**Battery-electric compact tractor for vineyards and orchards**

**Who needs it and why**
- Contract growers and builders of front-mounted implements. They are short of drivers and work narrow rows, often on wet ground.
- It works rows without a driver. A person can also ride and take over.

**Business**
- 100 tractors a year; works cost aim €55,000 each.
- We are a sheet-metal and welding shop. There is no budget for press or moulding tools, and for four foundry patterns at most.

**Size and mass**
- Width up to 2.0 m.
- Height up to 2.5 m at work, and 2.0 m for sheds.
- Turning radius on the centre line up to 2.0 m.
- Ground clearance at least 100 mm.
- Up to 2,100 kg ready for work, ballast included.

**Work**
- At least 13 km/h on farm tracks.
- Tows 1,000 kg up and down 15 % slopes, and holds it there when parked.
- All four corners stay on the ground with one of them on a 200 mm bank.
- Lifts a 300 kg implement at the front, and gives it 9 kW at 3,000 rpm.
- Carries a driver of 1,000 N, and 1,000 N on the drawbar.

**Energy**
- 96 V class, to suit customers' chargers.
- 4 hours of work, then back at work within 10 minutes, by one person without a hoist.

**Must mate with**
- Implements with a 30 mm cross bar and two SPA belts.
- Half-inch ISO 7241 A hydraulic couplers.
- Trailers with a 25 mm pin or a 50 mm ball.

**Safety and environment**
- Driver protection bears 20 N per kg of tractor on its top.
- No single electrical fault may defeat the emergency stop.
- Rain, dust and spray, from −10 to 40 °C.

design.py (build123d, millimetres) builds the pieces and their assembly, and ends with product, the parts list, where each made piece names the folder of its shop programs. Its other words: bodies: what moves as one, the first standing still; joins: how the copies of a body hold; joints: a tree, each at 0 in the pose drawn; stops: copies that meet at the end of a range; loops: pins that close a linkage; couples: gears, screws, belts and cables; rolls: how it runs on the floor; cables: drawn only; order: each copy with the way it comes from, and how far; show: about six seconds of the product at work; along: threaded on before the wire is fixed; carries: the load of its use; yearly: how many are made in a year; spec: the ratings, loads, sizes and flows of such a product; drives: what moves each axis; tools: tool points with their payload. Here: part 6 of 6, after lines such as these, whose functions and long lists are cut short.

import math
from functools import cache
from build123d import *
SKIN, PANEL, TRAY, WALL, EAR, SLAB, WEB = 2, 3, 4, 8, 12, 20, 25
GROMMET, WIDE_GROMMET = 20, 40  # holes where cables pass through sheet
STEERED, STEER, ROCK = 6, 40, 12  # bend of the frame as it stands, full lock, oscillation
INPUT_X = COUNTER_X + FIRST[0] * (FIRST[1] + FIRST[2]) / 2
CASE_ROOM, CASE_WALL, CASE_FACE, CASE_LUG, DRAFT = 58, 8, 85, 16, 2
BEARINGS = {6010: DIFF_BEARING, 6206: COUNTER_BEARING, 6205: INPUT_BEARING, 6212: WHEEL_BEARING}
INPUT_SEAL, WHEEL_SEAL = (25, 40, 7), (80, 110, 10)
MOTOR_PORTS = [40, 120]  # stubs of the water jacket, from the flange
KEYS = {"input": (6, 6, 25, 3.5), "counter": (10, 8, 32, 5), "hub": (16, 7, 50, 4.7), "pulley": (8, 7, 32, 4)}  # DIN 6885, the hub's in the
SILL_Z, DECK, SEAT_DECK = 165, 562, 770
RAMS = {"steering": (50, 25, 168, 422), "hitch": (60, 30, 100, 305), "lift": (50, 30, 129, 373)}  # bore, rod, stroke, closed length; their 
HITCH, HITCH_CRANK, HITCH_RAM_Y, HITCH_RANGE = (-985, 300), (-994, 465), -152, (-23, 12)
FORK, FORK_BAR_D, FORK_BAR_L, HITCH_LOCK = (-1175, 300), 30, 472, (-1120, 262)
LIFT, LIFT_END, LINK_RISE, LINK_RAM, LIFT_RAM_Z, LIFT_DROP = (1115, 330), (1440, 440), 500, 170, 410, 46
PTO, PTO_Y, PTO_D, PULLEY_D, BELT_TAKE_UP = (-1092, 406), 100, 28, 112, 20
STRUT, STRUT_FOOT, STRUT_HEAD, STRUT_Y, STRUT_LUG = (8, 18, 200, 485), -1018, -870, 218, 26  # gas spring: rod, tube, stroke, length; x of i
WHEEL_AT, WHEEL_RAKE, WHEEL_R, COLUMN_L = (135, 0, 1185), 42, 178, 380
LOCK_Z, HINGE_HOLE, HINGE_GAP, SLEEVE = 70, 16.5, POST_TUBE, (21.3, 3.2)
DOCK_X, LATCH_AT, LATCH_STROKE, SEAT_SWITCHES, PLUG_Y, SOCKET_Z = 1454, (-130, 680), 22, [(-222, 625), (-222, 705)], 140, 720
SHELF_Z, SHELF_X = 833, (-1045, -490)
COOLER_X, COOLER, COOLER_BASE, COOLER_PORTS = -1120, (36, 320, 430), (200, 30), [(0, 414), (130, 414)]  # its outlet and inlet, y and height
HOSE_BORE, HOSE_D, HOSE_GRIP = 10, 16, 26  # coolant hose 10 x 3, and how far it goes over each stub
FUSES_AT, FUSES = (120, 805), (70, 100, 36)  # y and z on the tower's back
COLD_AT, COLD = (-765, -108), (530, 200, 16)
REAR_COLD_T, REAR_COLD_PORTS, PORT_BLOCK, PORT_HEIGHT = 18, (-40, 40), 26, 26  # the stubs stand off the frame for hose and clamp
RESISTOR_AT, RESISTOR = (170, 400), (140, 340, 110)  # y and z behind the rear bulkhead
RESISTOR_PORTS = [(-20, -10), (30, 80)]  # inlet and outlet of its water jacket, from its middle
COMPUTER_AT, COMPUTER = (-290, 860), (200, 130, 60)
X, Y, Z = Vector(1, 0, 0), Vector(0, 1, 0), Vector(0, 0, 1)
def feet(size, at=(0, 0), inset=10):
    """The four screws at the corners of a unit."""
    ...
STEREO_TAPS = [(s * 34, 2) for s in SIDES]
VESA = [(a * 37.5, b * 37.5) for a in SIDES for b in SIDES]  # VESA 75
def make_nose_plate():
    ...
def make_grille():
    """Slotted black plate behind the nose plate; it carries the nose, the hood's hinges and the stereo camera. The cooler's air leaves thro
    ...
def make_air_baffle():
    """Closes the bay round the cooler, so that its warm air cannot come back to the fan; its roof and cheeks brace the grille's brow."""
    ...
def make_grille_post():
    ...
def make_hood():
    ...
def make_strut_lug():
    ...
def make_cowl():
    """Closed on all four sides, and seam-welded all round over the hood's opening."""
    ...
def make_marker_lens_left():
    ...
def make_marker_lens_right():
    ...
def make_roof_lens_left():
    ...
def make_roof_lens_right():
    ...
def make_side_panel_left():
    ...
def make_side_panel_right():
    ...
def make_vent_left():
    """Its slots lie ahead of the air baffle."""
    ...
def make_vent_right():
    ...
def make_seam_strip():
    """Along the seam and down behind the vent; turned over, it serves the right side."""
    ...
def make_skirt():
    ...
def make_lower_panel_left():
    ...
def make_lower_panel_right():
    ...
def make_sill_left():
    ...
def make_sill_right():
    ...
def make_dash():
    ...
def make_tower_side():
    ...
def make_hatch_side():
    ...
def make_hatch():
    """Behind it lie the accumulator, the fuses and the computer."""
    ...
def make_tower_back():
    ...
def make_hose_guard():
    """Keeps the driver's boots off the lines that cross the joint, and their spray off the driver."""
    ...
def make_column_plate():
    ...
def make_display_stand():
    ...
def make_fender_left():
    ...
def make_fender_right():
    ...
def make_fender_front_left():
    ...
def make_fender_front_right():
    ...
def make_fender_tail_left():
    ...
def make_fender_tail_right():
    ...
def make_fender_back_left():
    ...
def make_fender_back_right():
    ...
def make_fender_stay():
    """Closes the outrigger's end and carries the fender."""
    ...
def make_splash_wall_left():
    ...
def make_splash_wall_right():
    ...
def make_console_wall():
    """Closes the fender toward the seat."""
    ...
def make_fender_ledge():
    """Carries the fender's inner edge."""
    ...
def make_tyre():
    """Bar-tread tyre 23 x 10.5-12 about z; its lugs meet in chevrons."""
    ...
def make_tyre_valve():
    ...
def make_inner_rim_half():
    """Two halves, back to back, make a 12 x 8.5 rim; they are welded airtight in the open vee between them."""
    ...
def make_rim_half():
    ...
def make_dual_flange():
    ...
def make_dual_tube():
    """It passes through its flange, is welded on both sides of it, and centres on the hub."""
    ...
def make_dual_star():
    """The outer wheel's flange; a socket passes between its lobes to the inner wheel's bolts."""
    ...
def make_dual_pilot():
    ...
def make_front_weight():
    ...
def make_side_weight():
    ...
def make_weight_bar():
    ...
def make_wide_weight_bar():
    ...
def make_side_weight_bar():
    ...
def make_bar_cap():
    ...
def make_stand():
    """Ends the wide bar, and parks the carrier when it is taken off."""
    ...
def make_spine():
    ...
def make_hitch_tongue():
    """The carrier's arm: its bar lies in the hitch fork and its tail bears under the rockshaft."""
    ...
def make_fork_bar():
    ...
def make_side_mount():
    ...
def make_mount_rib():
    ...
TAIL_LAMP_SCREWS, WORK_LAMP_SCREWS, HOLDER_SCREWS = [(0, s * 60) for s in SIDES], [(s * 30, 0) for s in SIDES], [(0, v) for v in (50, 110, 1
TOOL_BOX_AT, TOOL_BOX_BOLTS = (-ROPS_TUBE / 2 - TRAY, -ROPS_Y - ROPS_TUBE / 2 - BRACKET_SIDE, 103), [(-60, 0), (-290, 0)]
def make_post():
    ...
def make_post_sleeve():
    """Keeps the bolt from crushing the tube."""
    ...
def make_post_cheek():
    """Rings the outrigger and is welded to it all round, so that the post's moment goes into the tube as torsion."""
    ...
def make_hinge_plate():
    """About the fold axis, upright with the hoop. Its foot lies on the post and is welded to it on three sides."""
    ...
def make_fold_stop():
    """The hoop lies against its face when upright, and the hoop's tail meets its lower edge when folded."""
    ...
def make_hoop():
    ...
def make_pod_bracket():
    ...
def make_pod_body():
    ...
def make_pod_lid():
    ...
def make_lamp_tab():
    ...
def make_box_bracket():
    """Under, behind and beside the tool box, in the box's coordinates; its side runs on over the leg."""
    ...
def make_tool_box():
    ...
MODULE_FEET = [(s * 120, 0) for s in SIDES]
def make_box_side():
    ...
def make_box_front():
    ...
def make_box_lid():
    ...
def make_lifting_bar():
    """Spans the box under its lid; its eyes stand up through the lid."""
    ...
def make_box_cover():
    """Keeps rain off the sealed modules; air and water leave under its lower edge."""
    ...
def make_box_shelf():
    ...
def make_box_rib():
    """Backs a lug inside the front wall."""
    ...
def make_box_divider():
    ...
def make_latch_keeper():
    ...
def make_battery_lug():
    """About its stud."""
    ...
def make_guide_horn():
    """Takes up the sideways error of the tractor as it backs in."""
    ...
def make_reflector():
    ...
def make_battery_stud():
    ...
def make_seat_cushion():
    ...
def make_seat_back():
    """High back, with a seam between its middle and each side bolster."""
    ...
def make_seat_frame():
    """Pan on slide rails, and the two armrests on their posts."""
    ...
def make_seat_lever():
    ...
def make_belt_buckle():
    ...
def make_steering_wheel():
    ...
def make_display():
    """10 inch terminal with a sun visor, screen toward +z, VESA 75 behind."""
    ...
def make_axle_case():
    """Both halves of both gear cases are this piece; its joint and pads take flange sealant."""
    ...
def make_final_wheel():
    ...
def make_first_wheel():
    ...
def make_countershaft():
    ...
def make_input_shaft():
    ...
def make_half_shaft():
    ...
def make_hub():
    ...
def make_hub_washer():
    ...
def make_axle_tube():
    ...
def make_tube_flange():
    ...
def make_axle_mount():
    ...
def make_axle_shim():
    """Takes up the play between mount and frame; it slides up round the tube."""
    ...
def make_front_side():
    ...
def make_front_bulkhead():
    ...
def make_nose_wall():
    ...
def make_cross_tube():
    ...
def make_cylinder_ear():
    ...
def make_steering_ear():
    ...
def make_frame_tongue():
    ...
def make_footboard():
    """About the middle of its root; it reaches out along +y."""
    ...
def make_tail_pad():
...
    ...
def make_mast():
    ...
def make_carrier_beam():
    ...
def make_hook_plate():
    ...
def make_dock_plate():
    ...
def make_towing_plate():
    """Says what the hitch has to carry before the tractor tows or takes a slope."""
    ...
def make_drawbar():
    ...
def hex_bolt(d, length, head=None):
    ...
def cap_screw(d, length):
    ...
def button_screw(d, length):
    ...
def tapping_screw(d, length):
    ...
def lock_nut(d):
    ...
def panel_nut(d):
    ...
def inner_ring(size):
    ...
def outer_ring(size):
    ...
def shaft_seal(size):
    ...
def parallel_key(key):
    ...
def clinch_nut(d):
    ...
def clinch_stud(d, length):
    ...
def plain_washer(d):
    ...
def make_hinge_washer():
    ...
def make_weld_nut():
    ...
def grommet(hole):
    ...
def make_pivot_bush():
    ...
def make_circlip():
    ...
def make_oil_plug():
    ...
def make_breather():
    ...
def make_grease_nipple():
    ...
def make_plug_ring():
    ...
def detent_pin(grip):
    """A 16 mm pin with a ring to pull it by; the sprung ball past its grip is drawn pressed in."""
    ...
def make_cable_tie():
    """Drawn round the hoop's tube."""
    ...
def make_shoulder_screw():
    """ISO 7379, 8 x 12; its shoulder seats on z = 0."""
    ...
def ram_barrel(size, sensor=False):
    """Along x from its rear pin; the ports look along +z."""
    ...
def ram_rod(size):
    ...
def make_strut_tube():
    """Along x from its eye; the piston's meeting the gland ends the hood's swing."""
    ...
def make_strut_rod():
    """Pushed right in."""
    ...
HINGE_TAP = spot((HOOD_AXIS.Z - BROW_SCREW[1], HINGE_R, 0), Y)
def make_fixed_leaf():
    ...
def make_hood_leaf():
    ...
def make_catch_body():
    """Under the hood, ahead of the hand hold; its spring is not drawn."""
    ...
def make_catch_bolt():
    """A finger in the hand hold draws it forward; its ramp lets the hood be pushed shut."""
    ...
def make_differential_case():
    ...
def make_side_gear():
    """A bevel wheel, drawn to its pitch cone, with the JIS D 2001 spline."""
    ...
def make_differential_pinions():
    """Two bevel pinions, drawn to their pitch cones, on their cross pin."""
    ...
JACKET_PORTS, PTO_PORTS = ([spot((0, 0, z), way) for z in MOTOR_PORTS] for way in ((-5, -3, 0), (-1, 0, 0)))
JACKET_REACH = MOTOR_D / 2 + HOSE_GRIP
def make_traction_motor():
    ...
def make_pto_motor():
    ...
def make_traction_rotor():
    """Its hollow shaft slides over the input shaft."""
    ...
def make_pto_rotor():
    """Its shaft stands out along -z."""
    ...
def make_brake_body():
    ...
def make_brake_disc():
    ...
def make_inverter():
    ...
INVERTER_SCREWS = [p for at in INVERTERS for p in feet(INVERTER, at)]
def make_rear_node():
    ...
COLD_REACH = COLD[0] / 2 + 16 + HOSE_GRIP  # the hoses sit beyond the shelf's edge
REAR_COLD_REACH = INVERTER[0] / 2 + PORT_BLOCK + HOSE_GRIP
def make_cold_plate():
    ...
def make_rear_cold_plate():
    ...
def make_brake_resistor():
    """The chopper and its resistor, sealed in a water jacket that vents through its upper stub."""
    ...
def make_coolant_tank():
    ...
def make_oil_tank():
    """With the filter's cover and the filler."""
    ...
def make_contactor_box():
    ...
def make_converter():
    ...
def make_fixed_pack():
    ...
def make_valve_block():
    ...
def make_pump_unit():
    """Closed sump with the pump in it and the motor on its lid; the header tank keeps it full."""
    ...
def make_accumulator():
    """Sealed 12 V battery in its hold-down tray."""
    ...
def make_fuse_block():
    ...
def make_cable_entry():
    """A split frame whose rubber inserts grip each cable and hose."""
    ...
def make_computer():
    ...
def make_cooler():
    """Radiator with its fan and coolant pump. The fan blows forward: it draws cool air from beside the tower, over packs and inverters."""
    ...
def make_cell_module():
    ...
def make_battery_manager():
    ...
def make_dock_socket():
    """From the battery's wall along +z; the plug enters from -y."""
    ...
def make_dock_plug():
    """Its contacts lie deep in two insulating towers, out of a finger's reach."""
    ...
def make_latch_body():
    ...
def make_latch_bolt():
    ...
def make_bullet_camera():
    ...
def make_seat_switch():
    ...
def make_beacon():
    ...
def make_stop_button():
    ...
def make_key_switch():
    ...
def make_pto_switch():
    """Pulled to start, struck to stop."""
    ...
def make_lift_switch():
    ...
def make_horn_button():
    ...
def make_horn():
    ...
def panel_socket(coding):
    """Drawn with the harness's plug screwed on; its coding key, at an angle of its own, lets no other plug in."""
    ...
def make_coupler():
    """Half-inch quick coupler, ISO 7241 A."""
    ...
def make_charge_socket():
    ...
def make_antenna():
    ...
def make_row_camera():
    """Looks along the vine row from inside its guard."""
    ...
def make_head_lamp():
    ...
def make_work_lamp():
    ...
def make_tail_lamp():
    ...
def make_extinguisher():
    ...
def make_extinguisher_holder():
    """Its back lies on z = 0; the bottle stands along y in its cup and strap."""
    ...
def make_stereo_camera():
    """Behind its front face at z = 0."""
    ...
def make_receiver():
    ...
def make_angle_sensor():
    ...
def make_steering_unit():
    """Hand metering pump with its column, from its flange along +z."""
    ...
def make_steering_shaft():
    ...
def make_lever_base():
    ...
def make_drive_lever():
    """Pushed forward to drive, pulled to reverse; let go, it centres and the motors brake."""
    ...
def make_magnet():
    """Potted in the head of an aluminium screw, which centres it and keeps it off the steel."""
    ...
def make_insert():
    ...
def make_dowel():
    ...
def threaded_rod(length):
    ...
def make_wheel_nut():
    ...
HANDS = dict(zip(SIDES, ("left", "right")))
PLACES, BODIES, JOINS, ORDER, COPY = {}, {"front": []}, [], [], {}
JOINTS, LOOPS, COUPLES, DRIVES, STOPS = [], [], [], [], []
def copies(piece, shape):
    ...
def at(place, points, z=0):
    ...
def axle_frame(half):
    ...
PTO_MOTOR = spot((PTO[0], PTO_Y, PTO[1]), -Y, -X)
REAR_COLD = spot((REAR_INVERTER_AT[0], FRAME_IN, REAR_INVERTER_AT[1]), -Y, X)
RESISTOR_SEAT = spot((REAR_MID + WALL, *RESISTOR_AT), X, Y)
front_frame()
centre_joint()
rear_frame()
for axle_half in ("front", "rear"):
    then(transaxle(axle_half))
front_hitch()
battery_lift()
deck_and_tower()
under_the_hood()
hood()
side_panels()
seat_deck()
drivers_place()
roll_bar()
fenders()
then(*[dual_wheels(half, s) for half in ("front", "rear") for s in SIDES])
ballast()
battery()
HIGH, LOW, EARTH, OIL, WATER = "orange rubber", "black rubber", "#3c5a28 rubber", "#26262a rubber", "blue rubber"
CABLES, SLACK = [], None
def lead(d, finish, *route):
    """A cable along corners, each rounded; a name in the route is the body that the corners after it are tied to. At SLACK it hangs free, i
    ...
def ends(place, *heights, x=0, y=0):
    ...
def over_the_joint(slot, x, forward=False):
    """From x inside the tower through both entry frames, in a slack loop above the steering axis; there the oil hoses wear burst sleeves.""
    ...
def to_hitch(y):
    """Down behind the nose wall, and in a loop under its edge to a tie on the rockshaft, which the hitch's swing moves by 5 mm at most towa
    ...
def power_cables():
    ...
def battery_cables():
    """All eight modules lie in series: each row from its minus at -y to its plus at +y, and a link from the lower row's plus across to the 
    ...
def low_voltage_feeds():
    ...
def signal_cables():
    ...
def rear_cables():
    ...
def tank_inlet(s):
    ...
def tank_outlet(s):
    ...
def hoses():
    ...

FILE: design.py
def coolant_hoses():
    """One loop: cooler, cold plate, rear cold plate, rear motor, brake resistor, front motor, power take-off motor, header tank, cooler. The tank is its highest point, and fills and vents it."""
    jacket = lambda motor, k: ends(motor * JACKET_PORTS[k], JACKET_REACH, JACKET_REACH + 50)
    front, rear = (axle_frame(half) * Pos(INPUT_X, 0, CASE_FACE) for half in ("front", "rear"))
    plate = lambda s: [(COLD_AT[0] + COLD_REACH + out, COLD_AT[1] + 30 * s, SHELF_Z + COLD[2] / 2) for out in (0, 50)]
    rear_plate = lambda k: [(REAR_COLD * Pos(-REAR_COLD_REACH - out, REAR_COLD_PORTS[k], PORT_HEIGHT)).position for out in (0, 54)]
    cooler = lambda k: [(COOLER_X + COOLER[0] / 2 + HOSE_GRIP + out, COOLER_PORTS[k][0], DECK + COOLER_PORTS[k][1]) for out in (0, 30)]
    resistor = lambda k: at(RESISTOR_SEAT, [RESISTOR_PORTS[k]], RESISTOR[2] + HOSE_GRIP)[0]
    pto = lambda k: [*to_hitch(PTO_Y - MOTOR_PORTS[k]), *ends(PTO_MOTOR * PTO_PORTS[k], HITCH[0] + 42 - PTO[0], JACKET_REACH)]
    water = lambda *route: lead(HOSE_D, WATER, *route)
    water(*cooler(0), (-980, 0, 955), (-500, 0, 945), (-405, -20, 900), *plate(1)[::-1])
    water(*plate(-1), (-410, -125, 760), *over_the_joint(13, -410), (640, 200, 590), *rear_plate(1)[::-1])
    water("rear", *rear_plate(0), (735, 215, 430), *jacket(rear, 1)[::-1])
    water("rear", *jacket(rear, 0), (700, 135, 410), *ends(resistor(0), 90, 0))
    water("rear", *ends(resistor(1), 0, 90), (670, -105, 500), (590, -105, 612), *over_the_joint(12, -440, forward=True), (-450, -40, 490), (-515, 60, 455), (-545, 110, 400), *jacket(front, 0)[::-1])
    water(*jacket(front, 1), (-510, 215, 541), (-660, 200, 541), (-770, 60, 541), *pto(0))
    water(*tank_inlet(1)[::-1], (-400, 80, 700), (-400, 70, 541), (-620, 60, 541), (-760, -20, 541), *pto(1))
    water(*tank_outlet(1), (-700, 190, 1005), (-990, 185, 985), *cooler(1)[::-1])


power_cables()
battery_cables()
low_voltage_feeds()
signal_cables()
rear_cables()
hoses()
coolant_hoses()

if __name__ == "__main__":
    assembly = Compound(children=[
        *copies("Front side", make_front_side()),  # Front side
        *copies("Cross tube", make_cross_tube()),  # Cross tube
        *copies("Front bulkhead", make_front_bulkhead()),  # Front bulkhead
        *copies("Nose wall", make_nose_wall()),  # Nose wall
        *copies("Frame tongue", make_frame_tongue()),  # Frame tongue
        *copies("PTO plate", make_pto_plate()),  # PTO plate
        *copies("Cylinder ear", make_cylinder_ear()),  # Cylinder ear
        *copies("Footboard", make_footboard()),  # Footboard
        *copies("Side mount", make_side_mount()),  # Side mount
        *copies("Mount rib", make_mount_rib()),  # Mount rib
        *copies("Tail pad", make_tail_pad()),  # Tail pad
        *copies("Side weight bar", make_side_weight_bar()),  # Side weight bar
        *copies("Bar cap", make_bar_cap()),  # Bar cap
        *copies("Grommet 20", grommet(GROMMET)),  # Grommet 20
        *copies("Yoke web", make_yoke_web()),  # Yoke web
        *copies("Yoke lug", make_yoke_lug()),  # Yoke lug
        *copies("Steering ear", make_steering_ear()),  # Steering ear
        *copies("Spindle", make_spindle()),  # Spindle
        *copies("Sensor shelf", make_sensor_shelf()),  # Sensor shelf
        *copies("Pivot bush", make_pivot_bush()),  # Pivot bush
        *copies("Angle sensor", make_angle_sensor()),  # Angle sensor
        *copies("Pivot stub", make_pivot_stub()),  # Pivot stub
        *copies("Sensor kingpin", make_sensor_kingpin()),  # Sensor kingpin
        *copies("Magnet", make_magnet()),  # Magnet
        *copies("Steering barrel", ram_barrel(RAMS["steering"])),  # Steering barrel
        *copies("Steering rod", ram_rod(RAMS["steering"])),  # Steering rod
        *copies("Short pin", make_short_pin()),  # Short pin
        *copies("Rear side left", make_rear_side_left()),  # Rear side left
        *copies("Rear side right", make_rear_side_right()),  # Rear side right
        *copies("Rear nose", make_rear_nose()),  # Rear nose
        *copies("Rear bulkhead", make_rear_bulkhead()),  # Rear bulkhead
        *copies("Rear wall", make_rear_wall()),  # Rear wall
        *copies("Barrel", make_barrel()),  # Barrel
        *copies("Rock stop", make_rock_stop()),  # Rock stop
        *copies("Wall tube", make_wall_tube()),  # Wall tube
        *copies("Outrigger", make_outrigger()),  # Outrigger
        *copies("Lift tower", make_lift_tower()),  # Lift tower
        *copies("Fender stay", make_fender_stay()),  # Fender stay
        *copies("Post cheek", make_post_cheek()),  # Post cheek
        *copies("Barrel bush", make_barrel_bush()),  # Barrel bush
        *copies("Grease nipple", make_grease_nipple()),  # Grease nipple
        *copies("Grommet 40", grommet(WIDE_GROMMET)),  # Grommet 40
        *copies("Thrust plate", make_thrust_plate()),  # Thrust plate
        *copies("Axle case", make_axle_case()),  # Axle case
        *copies("Side gear", make_side_gear()),  # Side gear
        *copies("Differential pinions", make_differential_pinions()),  # Differential pinions
        *copies("Final wheel", make_final_wheel()),  # Final wheel
        *copies("First wheel", make_first_wheel()),  # First wheel
        *copies("Countershaft", make_countershaft()),  # Countershaft
        *copies("Input shaft", make_input_shaft()),  # Input shaft
        *copies("Differential case", make_differential_case()),  # Differential case
        *copies("Counter key", parallel_key("counter")),  # Counter key
        *copies("Dowel", make_dowel()),  # Dowel
        *copies("Input seal", shaft_seal(INPUT_SEAL)),  # Input seal
        *copies("Brake body", make_brake_body()),  # Brake body
        *copies("Brake disc", make_brake_disc()),  # Brake disc
        *copies("Traction motor", make_traction_motor()),  # Traction motor
        *copies("Traction rotor", make_traction_rotor()),  # Traction rotor
        *copies("Bearing 6010 outer ring", outer_ring(BEARINGS[6010])),  # Bearing 6010 outer ring
        *copies("Bearing 6010 inner ring", inner_ring(BEARINGS[6010])),  # Bearing 6010 inner ring
        *copies("Bearing 6206 outer ring", outer_ring(BEARINGS[6206])),  # Bearing 6206 outer ring
        *copies("Bearing 6206 inner ring", inner_ring(BEARINGS[6206])),  # Bearing 6206 inner ring
        *copies("Bearing 6205 outer ring", outer_ring(BEARINGS[6205])),  # Bearing 6205 outer ring
        *copies("Bearing 6205 inner ring", inner_ring(BEARINGS[6205])),  # Bearing 6205 inner ring
        *copies("Plug ring", make_plug_ring()),  # Plug ring
        *copies("Oil plug", make_oil_plug()),  # Oil plug
        *copies("Breather", make_breather()),  # Breather
        *copies("Input key", parallel_key("input")),  # Input key
        *copies("Axle tube", make_axle_tube()),  # Axle tube
        *copies("Tube flange", make_tube_flange()),  # Tube flange
        *copies("Axle mount", make_axle_mount()),  # Axle mount
        *copies("Half shaft", make_half_shaft()),  # Half shaft
        *copies("Bearing 6212 outer ring", outer_ring(BEARINGS[6212])),  # Bearing 6212 outer ring
        *copies("Bearing 6212 inner ring", inner_ring(BEARINGS[6212])),  # Bearing 6212 inner ring
        *copies("Wheel seal", shaft_seal(WHEEL_SEAL)),  # Wheel seal
        *copies("Hub", make_hub()),  # Hub
        *copies("Circlip", make_circlip()),  # Circlip
        *copies("Hub key", parallel_key("hub")),  # Hub key
        *copies("Hub washer", make_hub_washer()),  # Hub washer
        *copies("Axle shim", make_axle_shim()),  # Axle shim
        *copies("Rockshaft", make_rockshaft()),  # Rockshaft
        *copies("Hitch arm", make_hitch_arm()),  # Hitch arm
        *copies("Hitch crank", make_hitch_crank()),  # Hitch crank
        *copies("Hitch barrel", ram_barrel(RAMS["hitch"], sensor=True)),  # Hitch barrel
        *copies("Hitch rod", ram_rod(RAMS["hitch"])),  # Hitch rod
        *copies("PTO motor", make_pto_motor()),  # PTO motor
        *copies("PTO rotor", make_pto_rotor()),  # PTO rotor
        *copies("Coupler", make_coupler()),  # Coupler
        *copies("Pulley key", parallel_key("pulley")),  # Pulley key
        *copies("PTO pulley", make_pto_pulley()),  # PTO pulley
        *copies("Pulley washer", make_pulley_washer()),  # Pulley washer
        *copies("Belt guard", make_belt_guard()),  # Belt guard
        *copies("Lift arm", make_lift_arm()),  # Lift arm
        *copies("Carrier tube", make_carrier_tube()),  # Carrier tube
        *copies("Mast", make_mast()),  # Mast
        *copies("Carrier beam", make_carrier_beam()),  # Carrier beam
        *copies("Hook plate", make_hook_plate()),  # Hook plate
        *copies("Dock plate", make_dock_plate()),  # Dock plate
        *copies("Drawbar", make_drawbar()),  # Drawbar
        *copies("Towing plate", make_towing_plate()),  # Towing plate
        *copies("Top link", make_top_link()),  # Top link
        *copies("Link web", make_link_web()),  # Link web
        *copies("Latch body", make_latch_body()),  # Latch body
        *copies("Latch bolt", make_latch_bolt()),  # Latch bolt
        *copies("Dock plug", make_dock_plug()),  # Dock plug
        *copies("Seat switch", make_seat_switch()),  # Seat switch
        *copies("Lift barrel", ram_barrel(RAMS["lift"], sensor=True)),  # Lift barrel
        *copies("Lift rod", ram_rod(RAMS["lift"])),  # Lift rod
        *copies("Eye spacer", make_eye_spacer()),  # Eye spacer
        *copies("Long pin", make_long_pin()),  # Long pin
        *copies("Deck", make_deck()),  # Deck
        *copies("Tower side", make_tower_side()),  # Tower side
        *copies("Hatch side", make_hatch_side()),  # Hatch side
        *copies("Tower back", make_tower_back()),  # Tower back
        *copies("Hose guard", make_hose_guard()),  # Hose guard
        *copies("Dash", make_dash()),  # Dash
        *copies("Column plate", make_column_plate()),  # Column plate
        *copies("Display stand", make_display_stand()),  # Display stand
        *copies("Grille post", make_grille_post()),  # Grille post
        *copies("Grille", make_grille()),  # Grille
        *copies("Air baffle", make_air_baffle()),  # Air baffle
        *copies("Steering unit", make_steering_unit()),  # Steering unit
        *copies("Steering shaft", make_steering_shaft()),  # Steering shaft
        *copies("Weld nut", make_weld_nut()),  # Weld nut
        *copies("Stop button", make_stop_button()),  # Stop button
        *copies("Key switch", make_key_switch()),  # Key switch
        *copies("PTO switch", make_pto_switch()),  # PTO switch
        *copies("Lift switch", make_lift_switch()),  # Lift switch
        *copies("Horn button", make_horn_button()),  # Horn button
        *copies("Cable tie", make_cable_tie()),  # Cable tie
        *copies("Control case", make_control_case()),  # Control case
        *copies("Control gasket", make_control_gasket()),  # Control gasket
        *copies("Control board", make_control_board()),  # Control board
        *copies("Control lid", make_control_lid()),  # Control lid
        *copies("Panel socket A", panel_socket("A")),  # Panel socket A
        *copies("Panel socket B", panel_socket("B")),  # Panel socket B
        *copies("Panel socket C", panel_socket("C")),  # Panel socket C
        *copies("Panel socket D", panel_socket("D")),  # Panel socket D
        *copies("Computer", make_computer()),  # Computer
        *copies("Accumulator", make_accumulator()),  # Accumulator
        *copies("Fuse block", make_fuse_block()),  # Fuse block
        *copies("Hatch", make_hatch()),  # Hatch
        *copies("Cable entry", make_cable_entry()),  # Cable entry
        *copies("Stereo camera", make_stereo_camera()),  # Stereo camera
        *copies("Fixed pack", make_fixed_pack()),  # Fixed pack
        *copies("Pump unit", make_pump_unit()),  # Pump unit
        *copies("Valve block", make_valve_block()),  # Valve block
        *copies("Shelf", make_shelf()),  # Shelf
        *copies("Cooler", make_cooler()),  # Cooler
        *copies("Coolant tank", make_coolant_tank()),  # Coolant tank
        *copies("Oil tank", make_oil_tank()),  # Oil tank
        *copies("Brake resistor", make_brake_resistor()),  # Brake resistor
        *copies("Horn", make_horn()),  # Horn
        *copies("Cold plate", make_cold_plate()),  # Cold plate
        *copies("Rear cold plate", make_rear_cold_plate()),  # Rear cold plate
        *copies("Inverter", make_inverter()),  # Inverter
        *copies("Contactor box", make_contactor_box()),  # Contactor box
        *copies("Converter", make_converter()),  # Converter
        *copies("Side panel left", make_side_panel_left()),  # Side panel left
        *copies("Vent left", make_vent_left()),  # Vent left
        *copies("Bullet camera", make_bullet_camera()),  # Bullet camera
        *copies("Seam strip", make_seam_strip()),  # Seam strip
        *copies("Lower panel left", make_lower_panel_left()),  # Lower panel left
        *copies("Sill left", make_sill_left()),  # Sill left
        *copies("Side panel right", make_side_panel_right()),  # Side panel right
        *copies("Vent right", make_vent_right()),  # Vent right
        *copies("Row camera", make_row_camera()),  # Row camera
        *copies("Lower panel right", make_lower_panel_right()),  # Lower panel right
        *copies("Sill right", make_sill_right()),  # Sill right
        *copies("Hood", make_hood()),  # Hood
        *copies("Fixed leaf", make_fixed_leaf()),  # Fixed leaf
        *copies("Hood leaf", make_hood_leaf()),  # Hood leaf
        *copies("Catch body", make_catch_body()),  # Catch body
        *copies("Catch bolt", make_catch_bolt()),  # Catch bolt
        *copies("Strut lug", make_strut_lug()),  # Strut lug
        *copies("Strut tube", make_strut_tube()),  # Strut tube
        *copies("Strut rod", make_strut_rod()),  # Strut rod
        *copies("Shoulder screw", make_shoulder_screw()),  # Shoulder screw
        *copies("Skirt", make_skirt()),  # Skirt
        *copies("Cowl", make_cowl()),  # Cowl
        *copies("Marker lens left", make_marker_lens_left()),  # Marker lens left
        *copies("Marker lens right", make_marker_lens_right()),  # Marker lens right
        *copies("Roof lens left", make_roof_lens_left()),  # Roof lens left
        *copies("Roof lens right", make_roof_lens_right()),  # Roof lens right
        *copies("Head lamp", make_head_lamp()),  # Head lamp
        *copies("Antenna", make_antenna()),  # Antenna
        *copies("Nose plate", make_nose_plate()),  # Nose plate
        *copies("Seat deck", make_seat_deck()),  # Seat deck
        *copies("Console wall", make_console_wall()),  # Console wall
        *copies("Fender ledge", make_fender_ledge()),  # Fender ledge
        *copies("Seat frame", make_seat_frame()),  # Seat frame
        *copies("Seat cushion", make_seat_cushion()),  # Seat cushion
        *copies("Seat back", make_seat_back()),  # Seat back
        *copies("Seat lever", make_seat_lever()),  # Seat lever
        *copies("Belt buckle", make_belt_buckle()),  # Belt buckle
        *copies("Rear node", make_rear_node()),  # Rear node
        *copies("Lever base", make_lever_base()),  # Lever base
        *copies("Drive lever", make_drive_lever()),  # Drive lever
        *copies("Display", make_display()),  # Display
        *copies("Steering wheel", make_steering_wheel()),  # Steering wheel
        *copies("Wheel nut", make_wheel_nut()),  # Wheel nut
        *copies("Post", make_post()),  # Post
        *copies("Hinge plate", make_hinge_plate()),  # Hinge plate
        *copies("Post sleeve", make_post_sleeve()),  # Post sleeve
        *copies("Fold stop", make_fold_stop()),  # Fold stop
        *copies("Hoop", make_hoop()),  # Hoop
        *copies("Pod bracket", make_pod_bracket()),  # Pod bracket
        *copies("Lamp tab", make_lamp_tab()),  # Lamp tab
        *copies("Box bracket", make_box_bracket()),  # Box bracket
        *copies("Extinguisher holder", make_extinguisher_holder()),  # Extinguisher holder
        *copies("Extinguisher", make_extinguisher()),  # Extinguisher
        *copies("Pod body", make_pod_body()),  # Pod body
        *copies("Insert", make_insert()),  # Insert
        *copies("Pod lid", make_pod_lid()),  # Pod lid
        *copies("Beacon", make_beacon()),  # Beacon
        *copies("Receiver", make_receiver()),  # Receiver
        *copies("Work lamp", make_work_lamp()),  # Work lamp
        *copies("Tail lamp", make_tail_lamp()),  # Tail lamp
        *copies("Tool box", make_tool_box()),  # Tool box
        *copies("Hinge washer", make_hinge_washer()),  # Hinge washer
        *copies("Fold lock pin", detent_pin(HINGE_GAP + 2 * WALL)),  # Fold lock pin
        *copies("Fender left", make_fender_left()),  # Fender left
        *copies("Fender front left", make_fender_front_left()),  # Fender front left
        *copies("Fender tail left", make_fender_tail_left()),  # Fender tail left
        *copies("Fender back left", make_fender_back_left()),  # Fender back left
        *copies("Charge socket", make_charge_socket()),  # Charge socket
        *copies("Splash wall left", make_splash_wall_left()),  # Splash wall left
        *copies("Fender right", make_fender_right()),  # Fender right
        *copies("Fender front right", make_fender_front_right()),  # Fender front right
        *copies("Fender tail right", make_fender_tail_right()),  # Fender tail right
        *copies("Fender back right", make_fender_back_right()),  # Fender back right
        *copies("Splash wall right", make_splash_wall_right()),  # Splash wall right
        *copies("Dual flange", make_dual_flange()),  # Dual flange
        *copies("Dual tube", make_dual_tube()),  # Dual tube
        *copies("Dual star", make_dual_star()),  # Dual star
        *copies("Dual pilot", make_dual_pilot()),  # Dual pilot
        *copies("Rim half", make_rim_half()),  # Rim half
        *copies("Inner rim half", make_inner_rim_half()),  # Inner rim half
        *copies("Tyre", make_tyre()),  # Tyre
        *copies("Tyre valve", make_tyre_valve()),  # Tyre valve
        *copies("Weight bar", make_weight_bar()),  # Weight bar
        *copies("Wide weight bar", make_wide_weight_bar()),  # Wide weight bar
        *copies("Spine", make_spine()),  # Spine
        *copies("Hitch tongue", make_hitch_tongue()),  # Hitch tongue
        *copies("Fork bar", make_fork_bar()),  # Fork bar
        *copies("Stand", make_stand()),  # Stand
        *copies("Front weight", make_front_weight()),  # Front weight
        *copies("Side weight", make_side_weight()),  # Side weight
        *copies("Box front", make_box_front()),  # Box front
        *copies("Box side", make_box_side()),  # Box side
        *copies("Box lid", make_box_lid()),  # Box lid
        *copies("Box shelf", make_box_shelf()),  # Box shelf
        *copies("Box divider", make_box_divider()),  # Box divider
        *copies("Lifting bar", make_lifting_bar()),  # Lifting bar
        *copies("Battery lug", make_battery_lug()),  # Battery lug
        *copies("Guide horn", make_guide_horn()),  # Guide horn
        *copies("Battery stud", make_battery_stud()),  # Battery stud
        *copies("Reflector", make_reflector()),  # Reflector
        *copies("Latch keeper", make_latch_keeper()),  # Latch keeper
        *copies("Box rib", make_box_rib()),  # Box rib
        *copies("Box cover", make_box_cover()),  # Box cover
        *copies("Cell module", make_cell_module()),  # Cell module
        *copies("Dock socket", make_dock_socket()),  # Dock socket
        *copies("Battery manager", make_battery_manager()),  # Battery manager
        *copies("Button screw M4x10", button_screw(4, 10)),  # Button screw M4x10
        *copies("Button screw M6x10", button_screw(6, 10)),  # Button screw M6x10
        *copies("Button screw M6x12", button_screw(6, 12)),  # Button screw M6x12
        *copies("Button screw M6x16", button_screw(6, 16)),  # Button screw M6x16
        *copies("Button screw M8x12", button_screw(8, 12)),  # Button screw M8x12
        *copies("Button screw M8x16", button_screw(8, 16)),  # Button screw M8x16
        *copies("Cap screw M4x12", cap_screw(4, 12)),  # Cap screw M4x12
        *copies("Cap screw M5x12", cap_screw(5, 12)),  # Cap screw M5x12
        *copies("Cap screw M6x12", cap_screw(6, 12)),  # Cap screw M6x12
        *copies("Cap screw M6x16", cap_screw(6, 16)),  # Cap screw M6x16
        *copies("Cap screw M6x25", cap_screw(6, 25)),  # Cap screw M6x25
        *copies("Cap screw M6x30", cap_screw(6, 30)),  # Cap screw M6x30
        *copies("Cap screw M8x16", cap_screw(8, 16)),  # Cap screw M8x16
        *copies("Cap screw M8x20", cap_screw(8, 20)),  # Cap screw M8x20
        *copies("Cap screw M8x25", cap_screw(8, 25)),  # Cap screw M8x25
        *copies("Cap screw M8x30", cap_screw(8, 30)),  # Cap screw M8x30
        *copies("Cap screw M8x45", cap_screw(8, 45)),  # Cap screw M8x45
        *copies("Cap screw M10x25", cap_screw(10, 25)),  # Cap screw M10x25
        *copies("Cap screw M10x30", cap_screw(10, 30)),  # Cap screw M10x30
        *copies("Cap screw M12x30", cap_screw(12, 30)),  # Cap screw M12x30
        *copies("Clinch nut M4", clinch_nut(4)),  # Clinch nut M4
        *copies("Clinch nut M6", clinch_nut(6)),  # Clinch nut M6
        *copies("Hex bolt M6x12", hex_bolt(6, 12)),  # Hex bolt M6x12
        *copies("Hex bolt M6x16", hex_bolt(6, 16)),  # Hex bolt M6x16
        *copies("Hex bolt M8x16", hex_bolt(8, 16)),  # Hex bolt M8x16
        *copies("Hex bolt M8x20", hex_bolt(8, 20)),  # Hex bolt M8x20
        *copies("Hex bolt M10x20", hex_bolt(10, 20)),  # Hex bolt M10x20
        *copies("Hex bolt M12x20", hex_bolt(12, 20)),  # Hex bolt M12x20
        *copies("Hex bolt M12x25", hex_bolt(12, 25)),  # Hex bolt M12x25
        *copies("Hex bolt M12x40", hex_bolt(12, 40)),  # Hex bolt M12x40
        *copies("Hex bolt M12x100", hex_bolt(12, 100)),  # Hex bolt M12x100
        *copies("Hex bolt M16x35", hex_bolt(16, 35)),  # Hex bolt M16x35
        *copies("Hex bolt M16x50", hex_bolt(16, 50)),  # Hex bolt M16x50
        *copies("Hex bolt M16x100", hex_bolt(16, 100)),  # Hex bolt M16x100
        *copies("Clinch stud M4x12", clinch_stud(4, 12)),  # Clinch stud M4x12
        *copies("Lock nut M4", lock_nut(4)),  # Lock nut M4
        *copies("Lock nut M8", lock_nut(8)),  # Lock nut M8
        *copies("Lock nut M12", lock_nut(12)),  # Lock nut M12
        *copies("Lock nut M16", lock_nut(16)),  # Lock nut M16
        *copies("Lock nut M20", lock_nut(20)),  # Lock nut M20
        *copies("Panel nut M16", panel_nut(16)),  # Panel nut M16
        *copies("Panel nut M18", panel_nut(18)),  # Panel nut M18
        *copies("Panel nut M22", panel_nut(22)),  # Panel nut M22
        *copies("Panel nut M40", panel_nut(40)),  # Panel nut M40
        *copies("Tapping screw 2.9x9.5", tapping_screw(2.9, 9.5)),  # Tapping screw 2.9x9.5
        *copies("Tapping screw 4.2x13", tapping_screw(4.2, 13)),  # Tapping screw 4.2x13
        *copies("Tapping screw 4.2x16", tapping_screw(4.2, 16)),  # Tapping screw 4.2x16
        *copies("Threaded rod M12x270", threaded_rod(270)),  # Threaded rod M12x270
        *copies("Threaded rod M12x630", threaded_rod(630)),  # Threaded rod M12x630
        *copies("Threaded rod M12x950", threaded_rod(950)),  # Threaded rod M12x950
        *copies("Washer M12", plain_washer(12)),  # Washer M12
    ])


# ---------------------------------------------------------------- the product

WHITE, BLACK, ORANGE, BARE = "#e2e4e5 paint", "#1d1e20 paint", "#e8481c paint", "steel"
PLASTIC, CAST = "black plastic", "aluminium"
DC01, S235, S355, GEAR_STEEL, SHAFT_STEEL = "steel DC01", "mild steel S235", "structural steel S355", "case-hardening steel 16MnCr5", "alloy steel 42CrMo4"
STANDARD = {"Hex bolt": "ISO4017", "Cap screw": "ISO4762", "Button screw": "ISO7380", "Tapping screw": "TAPPING", "Lock nut": "ISO10511", "Clinch nut": "CLINCH", "Clinch stud": "STUD", "Washer": "ISO7089", "Threaded rod": "ROD"}


def made(material, finish, *names):
    return {name: {"folder": name.lower().replace(" ", "_"), "material": material, "finish": finish} for name in names}


def handed(*names):
    return [f"{name} {hand}" for name in names for hand in HANDS.values()]


def bought(name, what, finish=BARE, grams=None, threads=None, **more):
    given = {"bought": what, "finish": finish, "grams": grams, "threads": threads, **more}
    return {name: {word: value for word, value in given.items() if value}}


def thread(d, pitch, z0, z1, points=((0, 0),), male=False):
    return [{"male": male, "d": d, "pitch": pitch, "from": [*p, z0], "to": [*p, z1]} for p in points]


FINE = {16: 1.5, 18: 1, 22: 1.5, 40: 1.5}  # pitches of the fittings' necks


def neck(d=16, length=22):
    return thread(d, FINE[d], 0, -length, male=True)


MOTOR = "water-cooled permanent-magnet motor 96 V {}, IP67, with encoder and thermistor"
TRACTION, TAKE_OFF = MOTOR.format("7.5 kW from 1800 to 3600 rpm, 40 N m, 72 peak"), MOTOR.format("10 kW 3000 rpm")
BRAKE, DIFFERENTIAL = "spring-applied brake 12 V 40 W, 60 N m", "bevel differential gearbox, 2000 N m, side gears splined JIS D 2001 33 x 20 x 1.5"
SEAT_UNIT, LATCH = "high-back seat with armrests, lap belt, slide rails and seat switch", "linear actuator lock 12 V 15 W, 20 mm bolt"
HINGE, CATCH = "steel hinge 44 wide, 6 mm pin, one leaf to weld and one to screw", "weld-on slam catch with sprung bolt"
GAS_SPRING = "gas spring with eyes {}/{}, stroke {}, length {}, 250 N".format(*STRUT)
JOYSTICK, ORBITAL = "drive lever with two Hall sensors 5 V and centring springs, M22 neck", "hydrostatic steering unit 80 cm3 with column"

PIECES = {
    **made(DC01, WHITE, "Hood", "Cowl", "Seam strip", "Skirt", "Box cover", "Box lid", *handed("Side panel", "Lower panel", "Sill", "Fender", "Fender front", "Fender tail", "Fender back")),
    **made(S235, WHITE, "Nose plate", "Box front", "Box side", "Box shelf", "Box divider", "Box rib"),
    **made(S355, WHITE, "Lifting bar", "Battery lug", "Battery stud", "Latch keeper"),
    **made(DC01, BLACK, *handed("Vent"), "Air baffle", "Belt guard", "Hose guard", "Control lid", "Hatch"),
    **made(S235, BLACK, "Grille", "Grille post", "Strut lug", "Deck", "Shelf", "Dash", "Tower side", "Hatch side", "Tower back", "Display stand", "Footboard", "Sensor shelf", "Seat deck", "Console wall", "Fender ledge", "Fender stay",
           *handed("Splash wall", "Rear side"), "Pod bracket", "Box bracket", "Post sleeve"),
    **made(S355, BLACK, "Front side", "Cross tube", "Front bulkhead", "Nose wall", "Frame tongue", "PTO plate", "Cylinder ear", "Column plate", "Side mount", "Mount rib", "Tail pad", "Side weight bar", "Bar cap",
           "Yoke web", "Yoke lug", "Steering ear", "Spindle", "Rear nose", "Rear bulkhead", "Rear wall", "Wall tube", "Barrel", "Rock stop", "Outrigger", "Lift tower", "Post cheek", "Hinge plate", "Fold stop",
           "Post", "Hoop", "Lamp tab", "Axle tube", "Tube flange", "Axle mount", "Rockshaft", "Hitch arm", "Hitch crank", "Weight bar", "Wide weight bar", "Spine", "Hitch tongue", "Fork bar", "Stand",
           "Lift arm", "Carrier tube", "Mast", "Carrier beam", "Hook plate", "Dock plate", "Drawbar", "Top link", "Link web", "Guide horn", "Dual flange", "Dual tube", "Dual star", "Dual pilot"),
    **made(DC01, ORANGE, "Rim half", "Inner rim half"),
    **made(S355, "zinc steel", "Thrust plate", "Hub washer", "Eye spacer"),

    **made(S235, "zinc steel", "Pulley washer", "Axle shim"),
    **made("steel C45", "blackened steel", "Hub", "PTO pulley"),
    **made(SHAFT_STEEL, BARE, "Half shaft", "Pivot stub", "Sensor kingpin", "Short pin", "Long pin"),
    **made(GEAR_STEEL, BARE, "Final wheel", "First wheel", "Countershaft", "Input shaft"),
    **made("phosphor bronze", "bronze", "Barrel bush"),
    **made("ductile iron", BLACK, "Axle case"),
    **made("cast iron", BLACK, "Front weight", "Side weight"),
    **made("PA12", PLASTIC, "Pod body", "Pod lid", "Control case"),
    **made("acrylic", "#15171a plastic", *handed("Marker lens", "Roof lens")),
    **made("FR4", "green plastic", "Control board"),
    **{name: {"bought": f"{code} {name.split()[-1]}", "finish": "zinc steel"} for kind, code in STANDARD.items() for name in PLACES if name.startswith(kind)},
    **{f"Bearing {n} {part} ring": {"bought": f"BEARING {n}" if n == 6205 else f"ball bearing {n}, {size[0]} x {size[1]} x {size[2]}" + ", 2RS, sealed and greased for life" * (n == 6212), "finish": BARE, "material": "bearing steel 100Cr6"}
       for n, size in BEARINGS.items() for part in ("inner", "outer")},
    **{f"Panel nut M{d}": {"bought": f"panel nut M{d} x {pitch}", "finish": "zinc steel", "material": "steel", "threads": thread(d, pitch, 0, 5)} for d, pitch in FINE.items()},
    **{f"{name.capitalize()} key": {"bought": "parallel key DIN 6885 A {} x {} x {}".format(*size[:3]), "finish": BARE, "material": "steel C45"} for name, size in KEYS.items()},
    **{f"{name.capitalize()} {part}": {"bought": "hydraulic cylinder {}/{} x {}, closed {}, self-lubricating bushed eyes for 25 mm pins, 180 bar".format(*size) + ", with CAN stroke sensor" * (name != "steering"), "finish": finish, "material": "steel"}
       for name, size in RAMS.items() for part, finish in (("barrel", BLACK), ("rod", "chrome"))},
    **bought("Dowel", "ISO2338 8x28"), **bought("Insert", "INSERT M5x8", "brass"), **bought("Wheel nut", "ISO4035 M16"),
    **bought("Magnet", "position marker for an angle sensor: diametrically magnetised magnet in an aluminium hexagon screw M8", CAST, 7, thread(8, 1.25, 0, -MAGNET_SHANK, male=True)),
    **bought("Pivot bush", "flanged bronze bush with graphite plugs 30 x 38 x 20", "bronze", material="bronze"),
    **bought("Weld nut", "hexagon weld nut DIN 929 M8", threads=thread(8, 1.25, 0, 6.5), material="mild steel S235"),
    **{f"Grommet {hole}": {"bought": f"rubber grommet for a {hole} mm hole", "finish": "black rubber", "material": "rubber EPDM"} for hole in (GROMMET, WIDE_GROMMET)},
    **bought("Control gasket", "self-adhesive foam sealing tape 3 x 2", "black rubber", material="foam"),
    **bought("Tyre valve", "snap-in tyre valve TR 412", "black rubber", material="rubber EPDM"),
    **bought("Circlip", "bore circlip DIN 472 110 x 4, groove 114 x 4.15", "blackened spring steel", 65, material="spring steel"),
    **bought("Input seal", "radial shaft seal 25 x 40 x 7", "black rubber", material="rubber NBR"),
    **bought("Wheel seal", "radial shaft seal 80 x 110 x 10, packed with grease", "black rubber", material="rubber NBR"),
    **bought("Oil plug", "screw plug DIN 908 M16 x 1.5", threads=neck(16, 12), material="steel"),
    **bought("Breather", "gearbox breather M16 x 1.5", "brass", 35, neck(16, 12)),
    **bought("Grease nipple", "cone-head grease nipple M6", "zinc steel", 3, thread(6, 1, 0, -5.5, male=True)),
    **bought("Plug ring", "flat sealing ring DIN 7603 16 x 22 x 1.5", "copper", material="copper"),
    **bought("Fold lock pin", "detent pin 16 x 75 with ring", "zinc steel", material="steel"),
    **bought("Tyre", "bar-tread tyre 23 x 10.5-12, 4 ply, 600 kg", "#2b2a29 rubber", 10500, material="rubber"),
    **bought("Traction motor", TRACTION, CAST, 13000), **bought("Traction rotor", TRACTION, grams=6000),
    **bought("PTO motor", TAKE_OFF, BLACK, 14000), **bought("PTO rotor", TAKE_OFF, BARE, 7000, thread(10, 1.5, -PULLEY_Z[1] + 1, 25 - PULLEY_Z[1])),
    **bought("Brake body", BRAKE, BLACK, 7000), **bought("Brake disc", BRAKE, grams=900),
    **bought("Differential case", DIFFERENTIAL, material="ductile iron"), **bought("Differential pinions", DIFFERENTIAL, material="steel"), **bought("Side gear", DIFFERENTIAL, material="steel"),
    **bought("Inverter", "motor inverter 96 V 250 A peak, CAN, isolated safe torque off input, covered terminals, IP67", CAST, 2600),
    **bought("Brake resistor", "water-cooled brake chopper 96 V 160 A with CAN and resistor 0.75 ohm, 15 kW for 60 s, 3 kW steady, with thermal cut-out, IP65", "dark grey paint", 7000),
    **bought("Rear node", "CAN input and output module 12 V, 24 channels, coil outputs clamped at 36 V, with a separate safety supply and return, IP67", PLASTIC, 700),
    **bought("Cold plate", "liquid cold plate 530 x 200", CAST, 4200, thread(6, 1, COLD[2], 2, INVERTER_SCREWS)),
    **bought("Rear cold plate", "liquid cold plate 150 x 190", CAST, 1200),
    **bought("Contactor box", "power distribution box 96 V 400 A with CAN, fuses, precharge, drive contactor, interlocked contactors for dock, fixed pack and charge inlet, wake output, insulation monitor and service switch", PLASTIC, 4400),
    **bought("Converter", "DC converter 96 V to 13.8 V 600 W, isolated", CAST, 1900),
    **bought("Fixed pack", "lithium iron phosphate pack 102 V 20 Ah with fuse, protection, thermistors and its own charge regulator", "dark grey paint", 19000),
    **bought("Cell module", "sealed lithium iron phosphate module 12.8 V 280 Ah with cell taps, thermistors and terminal covers", "blue plastic", 24000, thread(8, 1.25, 0, 16, MODULE_FEET)),
    **bought("Battery manager", "battery protection unit 96 V 400 A for 32 cells, with balancing, fuse, contactor and CAN", "dark grey paint", 5000),
    **bought("Accumulator", "sealed lead battery 12 V 26 Ah in its tray, with terminal fuse 60 A", PLASTIC, 8500),
    **bought("Fuse block", "fuse block 12 V 100 A with ignition relay for key and wake input, six blade fuses and a return bar", PLASTIC, 260, thread(4, 0.7, 0, 9, feet(FUSES))),
    **bought("Cable entry", "split cable entry frame with fourteen rubber inserts", PLASTIC, 200),
    **bought("Pump unit", "hydraulic power unit 96 V 4 kW, 175 bar, 10 l/min, with closed sump and relief valve", "dark grey paint", 19000),
    **bought("Oil tank", "oil header tank 0.8 l with breather filler, sight glass and return filter", PLASTIC, 650),
    **bought("Coolant tank", "translucent flow-through coolant header tank 0.8 l with 1 bar pressure cap", "white plastic", 300),
    **bought("Valve block", "proportional valve block 12 V with CAN, four sections with load-holding valves, and a shut-off valve, open without current, for the steering unit's oil", CAST, 6800),
    **bought("Cooler", "radiator for 3.5 kW with guarded blowing fan 12 V 80 W and coolant pump", PLASTIC, 4500),
    **bought("Computer", "sealed vision computer 12 V 60 W with inertial unit and modem", CAST, 1800, thread(6, 1, 0, 14, feet(COMPUTER))),
    **bought("Display", "touch terminal 10 inch, 12 V 15 W, VESA 75", PLASTIC, 1900, thread(4, 0.7, 0, 9, VESA)),
    **bought("Stereo camera", "stereo camera 12 V 4 W", PLASTIC, 260, thread(4, 0.7, 0, -10, STEREO_TAPS)),
    **bought("Bullet camera", "camera 12 V 1 W, M16 neck", PLASTIC, 60, neck()),
    **bought("Row camera", "camera 12 V 3 W in its guard", PLASTIC, 450, neck()),
    **bought("Antenna", "radio antenna, M16 neck", PLASTIC, 70, neck(16, 16)),
    **bought("Receiver", "RTK satellite receiver with antenna 12 V 3 W", "white plastic", 280),
    **bought("Angle sensor", "magnetic angle sensor 5 V, two tracks", PLASTIC, 45, thread(4, 0.7, 0, 10, SENSOR_SCREWS)),
    **bought("Seat switch", "inductive proximity switch 12 V, M18 x 1, range 12 mm", "brass", 70, neck(18, 30)),
    **bought("Beacon", "LED beacon 12 V 6 W", "#e2581c plastic", 250, neck()),
    **bought("Head lamp", "LED head lamp 12 V 18 W", "#f4f4f0 plastic", 380),
    **bought("Work lamp", "LED work lamp 12 V 18 W", "#f4f4f0 plastic", 340, thread(6, 1, 0, 14, WORK_LAMP_SCREWS)),
    **bought("Tail lamp", "LED tail lamp 12 V 3 W", "#8c1c20 plastic", 90),
    **bought("Extinguisher", "powder fire extinguisher 1 kg", "#c4161c paint", 1800), **bought("Extinguisher holder", "vehicle bracket with two straps for a 1 kg extinguisher", PLASTIC, 220),
    **bought("Reflector", "self-adhesive white reflector 95 x 60", "white plastic", material="acrylic"),
    **bought("Towing plate", "self-adhesive aluminium plate 60 x 70, printed with the towing rule", CAST, 11),
    **bought("Hinge washer", "nylon washer 17 x 30 x 2.5", "white plastic", material="nylon"),
    **bought("Stop button", "emergency stop button 22 mm, two contacts", "#c4161c plastic", 70, neck(22)),
    **{f"Panel socket {coding}": {"bought": f"sealed {poles}-pole panel socket M22, coding {coding}, with plug and pigtail, 8 A a pole, IP67", "finish": PLASTIC, "grams": 90, "threads": neck(22, 10)}
       for coding, poles in SOCKET_POLES.items()},
    **bought("PTO switch", "pull-on, push-off switch 22 mm, 12 V, IP67", "#e8c020 plastic", 70, neck(22)),
    **bought("Lift switch", "selector switch 22 mm, 12 V, raise and lower, sprung to its middle, IP67", PLASTIC, 70, neck(22)),
    **bought("Horn button", "push button 22 mm, 12 V, IP67", PLASTIC, 50, neck(22)), **bought("Horn", "disc horn 12 V 36 W, 110 dB, M16 neck", PLASTIC, 190, neck()),
    **bought("Fixed leaf", HINGE, "zinc steel", None, [{"male": False, "d": 6, "pitch": 1, "from": [round(c, 2) for c in HINGE_TAP.position], "to": [round(c, 2) for c in HINGE_TAP.position - Y * 5]}], material="steel"),
    **bought("Hood leaf", HINGE, material="steel"), **bought("Catch body", CATCH, material="steel"), **bought("Catch bolt", CATCH, BLACK, material="steel"),
    **bought("Strut tube", GAS_SPRING, BLACK, 158, material="steel"), **bought("Strut rod", GAS_SPRING, "chrome", 115, material="steel"),
    **bought("Shoulder screw", "shoulder screw 8 x 12, M6, ISO 7379, 12.9", "blackened steel", 12, thread(6, 1, -2.6, -11, male=True), material="steel"),
    **bought("Cable tie", "cable tie 4.8 x 300, UV-stabilised nylon, 220 N", PLASTIC, 2, material="nylon", flexible=True),
    **bought("Key switch", "key switch 22 mm, 12 V", PLASTIC, 80, neck(22)),
    **bought("Charge socket", "charge inlet 96 V 32 A with fuse and cap", PLASTIC, 320, neck(40)),
    **bought("Coupler", "quick coupler ISO 7241 A, 1/2 inch, bulkhead", "zinc steel", 300, neck(22, 30)),
    **bought("Dock socket", "finger-proof docking socket 96 V 400 A with pilot and signal pins", "orange plastic", 900),
    **bought("Dock plug", "finger-proof floating docking plug 96 V 400 A with pilot and signal pins", "orange plastic", 800),
    **bought("Latch body", LATCH, CAST, 800), **bought("Latch bolt", LATCH, material="steel"),
    **bought("Steering unit", ORBITAL, BLACK, 6500), **bought("Steering shaft", ORBITAL, BARE, 1200, thread(16, 2, COLUMN_L + 15, COLUMN_L - 7, male=True)),
    **bought("Steering wheel", "steering wheel 356 mm", PLASTIC, 1200),
    **bought("Lever base", JOYSTICK, PLASTIC, 220, neck(22)), **bought("Drive lever", JOYSTICK, PLASTIC, 130),
    **bought("Seat frame", SEAT_UNIT, BLACK, 11000), **bought("Seat cushion", SEAT_UNIT, "#26272a plastic", 2500), **bought("Seat back", SEAT_UNIT, "#26272a plastic", 4000), **bought("Seat lever", SEAT_UNIT, "#c4161c plastic", 100),
    **bought("Belt buckle", SEAT_UNIT, "#8c1c20 plastic", 120),
    **bought("Tool box", "tool box 340 x 110 x 190", "#2c2e31 plastic", 1100, thread(6, 1, 0, 14, TOOL_BOX_BOLTS)),
}

REST = {"articulation": 0, "oscillation": 0, "hitch": 0, "battery lift": 0}
SHOW = [{"hitch": -18, "pto": 720, "articulation": -STEERED, "front axle": 180, "rear axle": 180}, {"hitch": -18, "pto": 1440, "articulation": 30, "steering wheel": 300, "front axle": 300, "rear axle": 300},
        {"articulation": -30, "steering wheel": -300, "front axle": 420, "rear axle": 420}, {"steering wheel": 0, "battery lift": LIFT_DROP, "latch": LATCH_STROKE}]

product = {
    "name": "Autonomous electric articulated tractor",
    "yearly": 100,
    "pieces": PIECES,
    "bodies": BODIES,
    "joins": JOINS,
    "joints": JOINTS,
    "loops": LOOPS,
    "couples": COUPLES,
    "stops": STOPS,
    "drives": DRIVES,
    "tools": [{"on": "Hitch arm-1", "at": [FORK[0], 0, FORK[1]], "payload_kg": 300}],
    "carries": [{"on": ["Seat cushion-1"], "newtons": 1000}, {"on": ["Drawbar-1"], "newtons": 1000}],  # driver, and the trailer's tongue
    "order": ORDER,
    # Rails. 96 V class, 400 A fuse, 70 mm2: swappable battery (102 V, 280 Ah) through the dock, or the fixed pack (102 V, 20 Ah) while it is away.
    # All rated loads together draw 330 A, all peaks 530 A for 10 s. The contactor box closes one source at a time, the dock only on its pilot pin.
    # It fuses the converter and the charge inlet and, behind its drive contactor, the four inverters (250 A peak, 25 mm2 to each). Both poles float; a monitor watches them against the frame.
    # The motors are the service brake, dosed by the drive lever. Charging ends at 95 %; what the battery still cannot take, the chopper on the rear inverter's terminals burns
    # 13.8 V, 43 A: converter and accumulator, through the fuse block and its ignition relay, to controller, computer, cooler and rear node. The key works that relay, and so does
    # a plug in the charge inlet. The box feeds its dock, pack and inlet contactors from this rail, so the battery charges with the key out and the drives dead.
    # 5 V, 1 A: the controller's regulator, for its chips and the angle sensor.
    # Inverters 1 to 3 drive the power take-off, the pump (without an encoder) and the front axle, inverter 4 the rear axle, each by three phases of 16 mm2.
    # Leads to lamps, sensors and switches, and the charge lead, hold all their cores in one sheath.
    # The controller switches the front brake, the drive contactor, the valve coils' feed, cooler, head lamps and horn, and reads the key and both tracks of the angle sensor.
    # It sounds the horn on its button, and before each driverless start.
    # At standstill with the seat switch open, it keeps the steering section and the shut-off valve of the steering wheel's oil closed.
    # When only the chopper can brake a descent, it slows the tractor to 0.9 m/s within 60 s. It keeps peaks above 400 A to 10 s.
    # It talks by CAN to inverters, chopper, valve block, contactor box, the hitch's stroke sensor, computer and rear node, and through the dock to the battery manager.
    # The rear node switches the rear brake, latch and roll bar lamps, and reads the drive lever's two tracks, the PTO switch, both lift switches, the horn button,
    # the lift's stroke sensor and the seat and dock switches. Cameras, antennas, pod and display hang on the computer.
    # The two stop buttons lie in series in two hard-wired channels, each with its own 16 A relay. One relay breaks the plus (SAFE), the other the minus (SAFE_RETURN) of both brakes,
    # the drive contactor, the valves and the inverters' torque-off inputs (10 A): either relay alone cuts the drives and lets the brakes fall, so no one short defeats the stop.
    # Brake and contactor coils discharge into clamps of 24 V or more, and the brakes fall within 0.1 s.
    # The controller reads both channels and both contacts back, and arms the relays again only after the key has been turned off and on.
    "cables": CABLES,
    "rolls": {"along": [-1, 0, 0], "wheels": [[COPY[name][0], name] for name in (f"Tyre-{k}" for k in (1, 3, 5, 7))], "driven_by": "front left wheel"},
    "show": [{"move": {**REST, **move}, "seconds": 1.5} for move in SHOW],
    "spec": {"grams": 1650000, "volts": 96, "run_hours": 4},
}
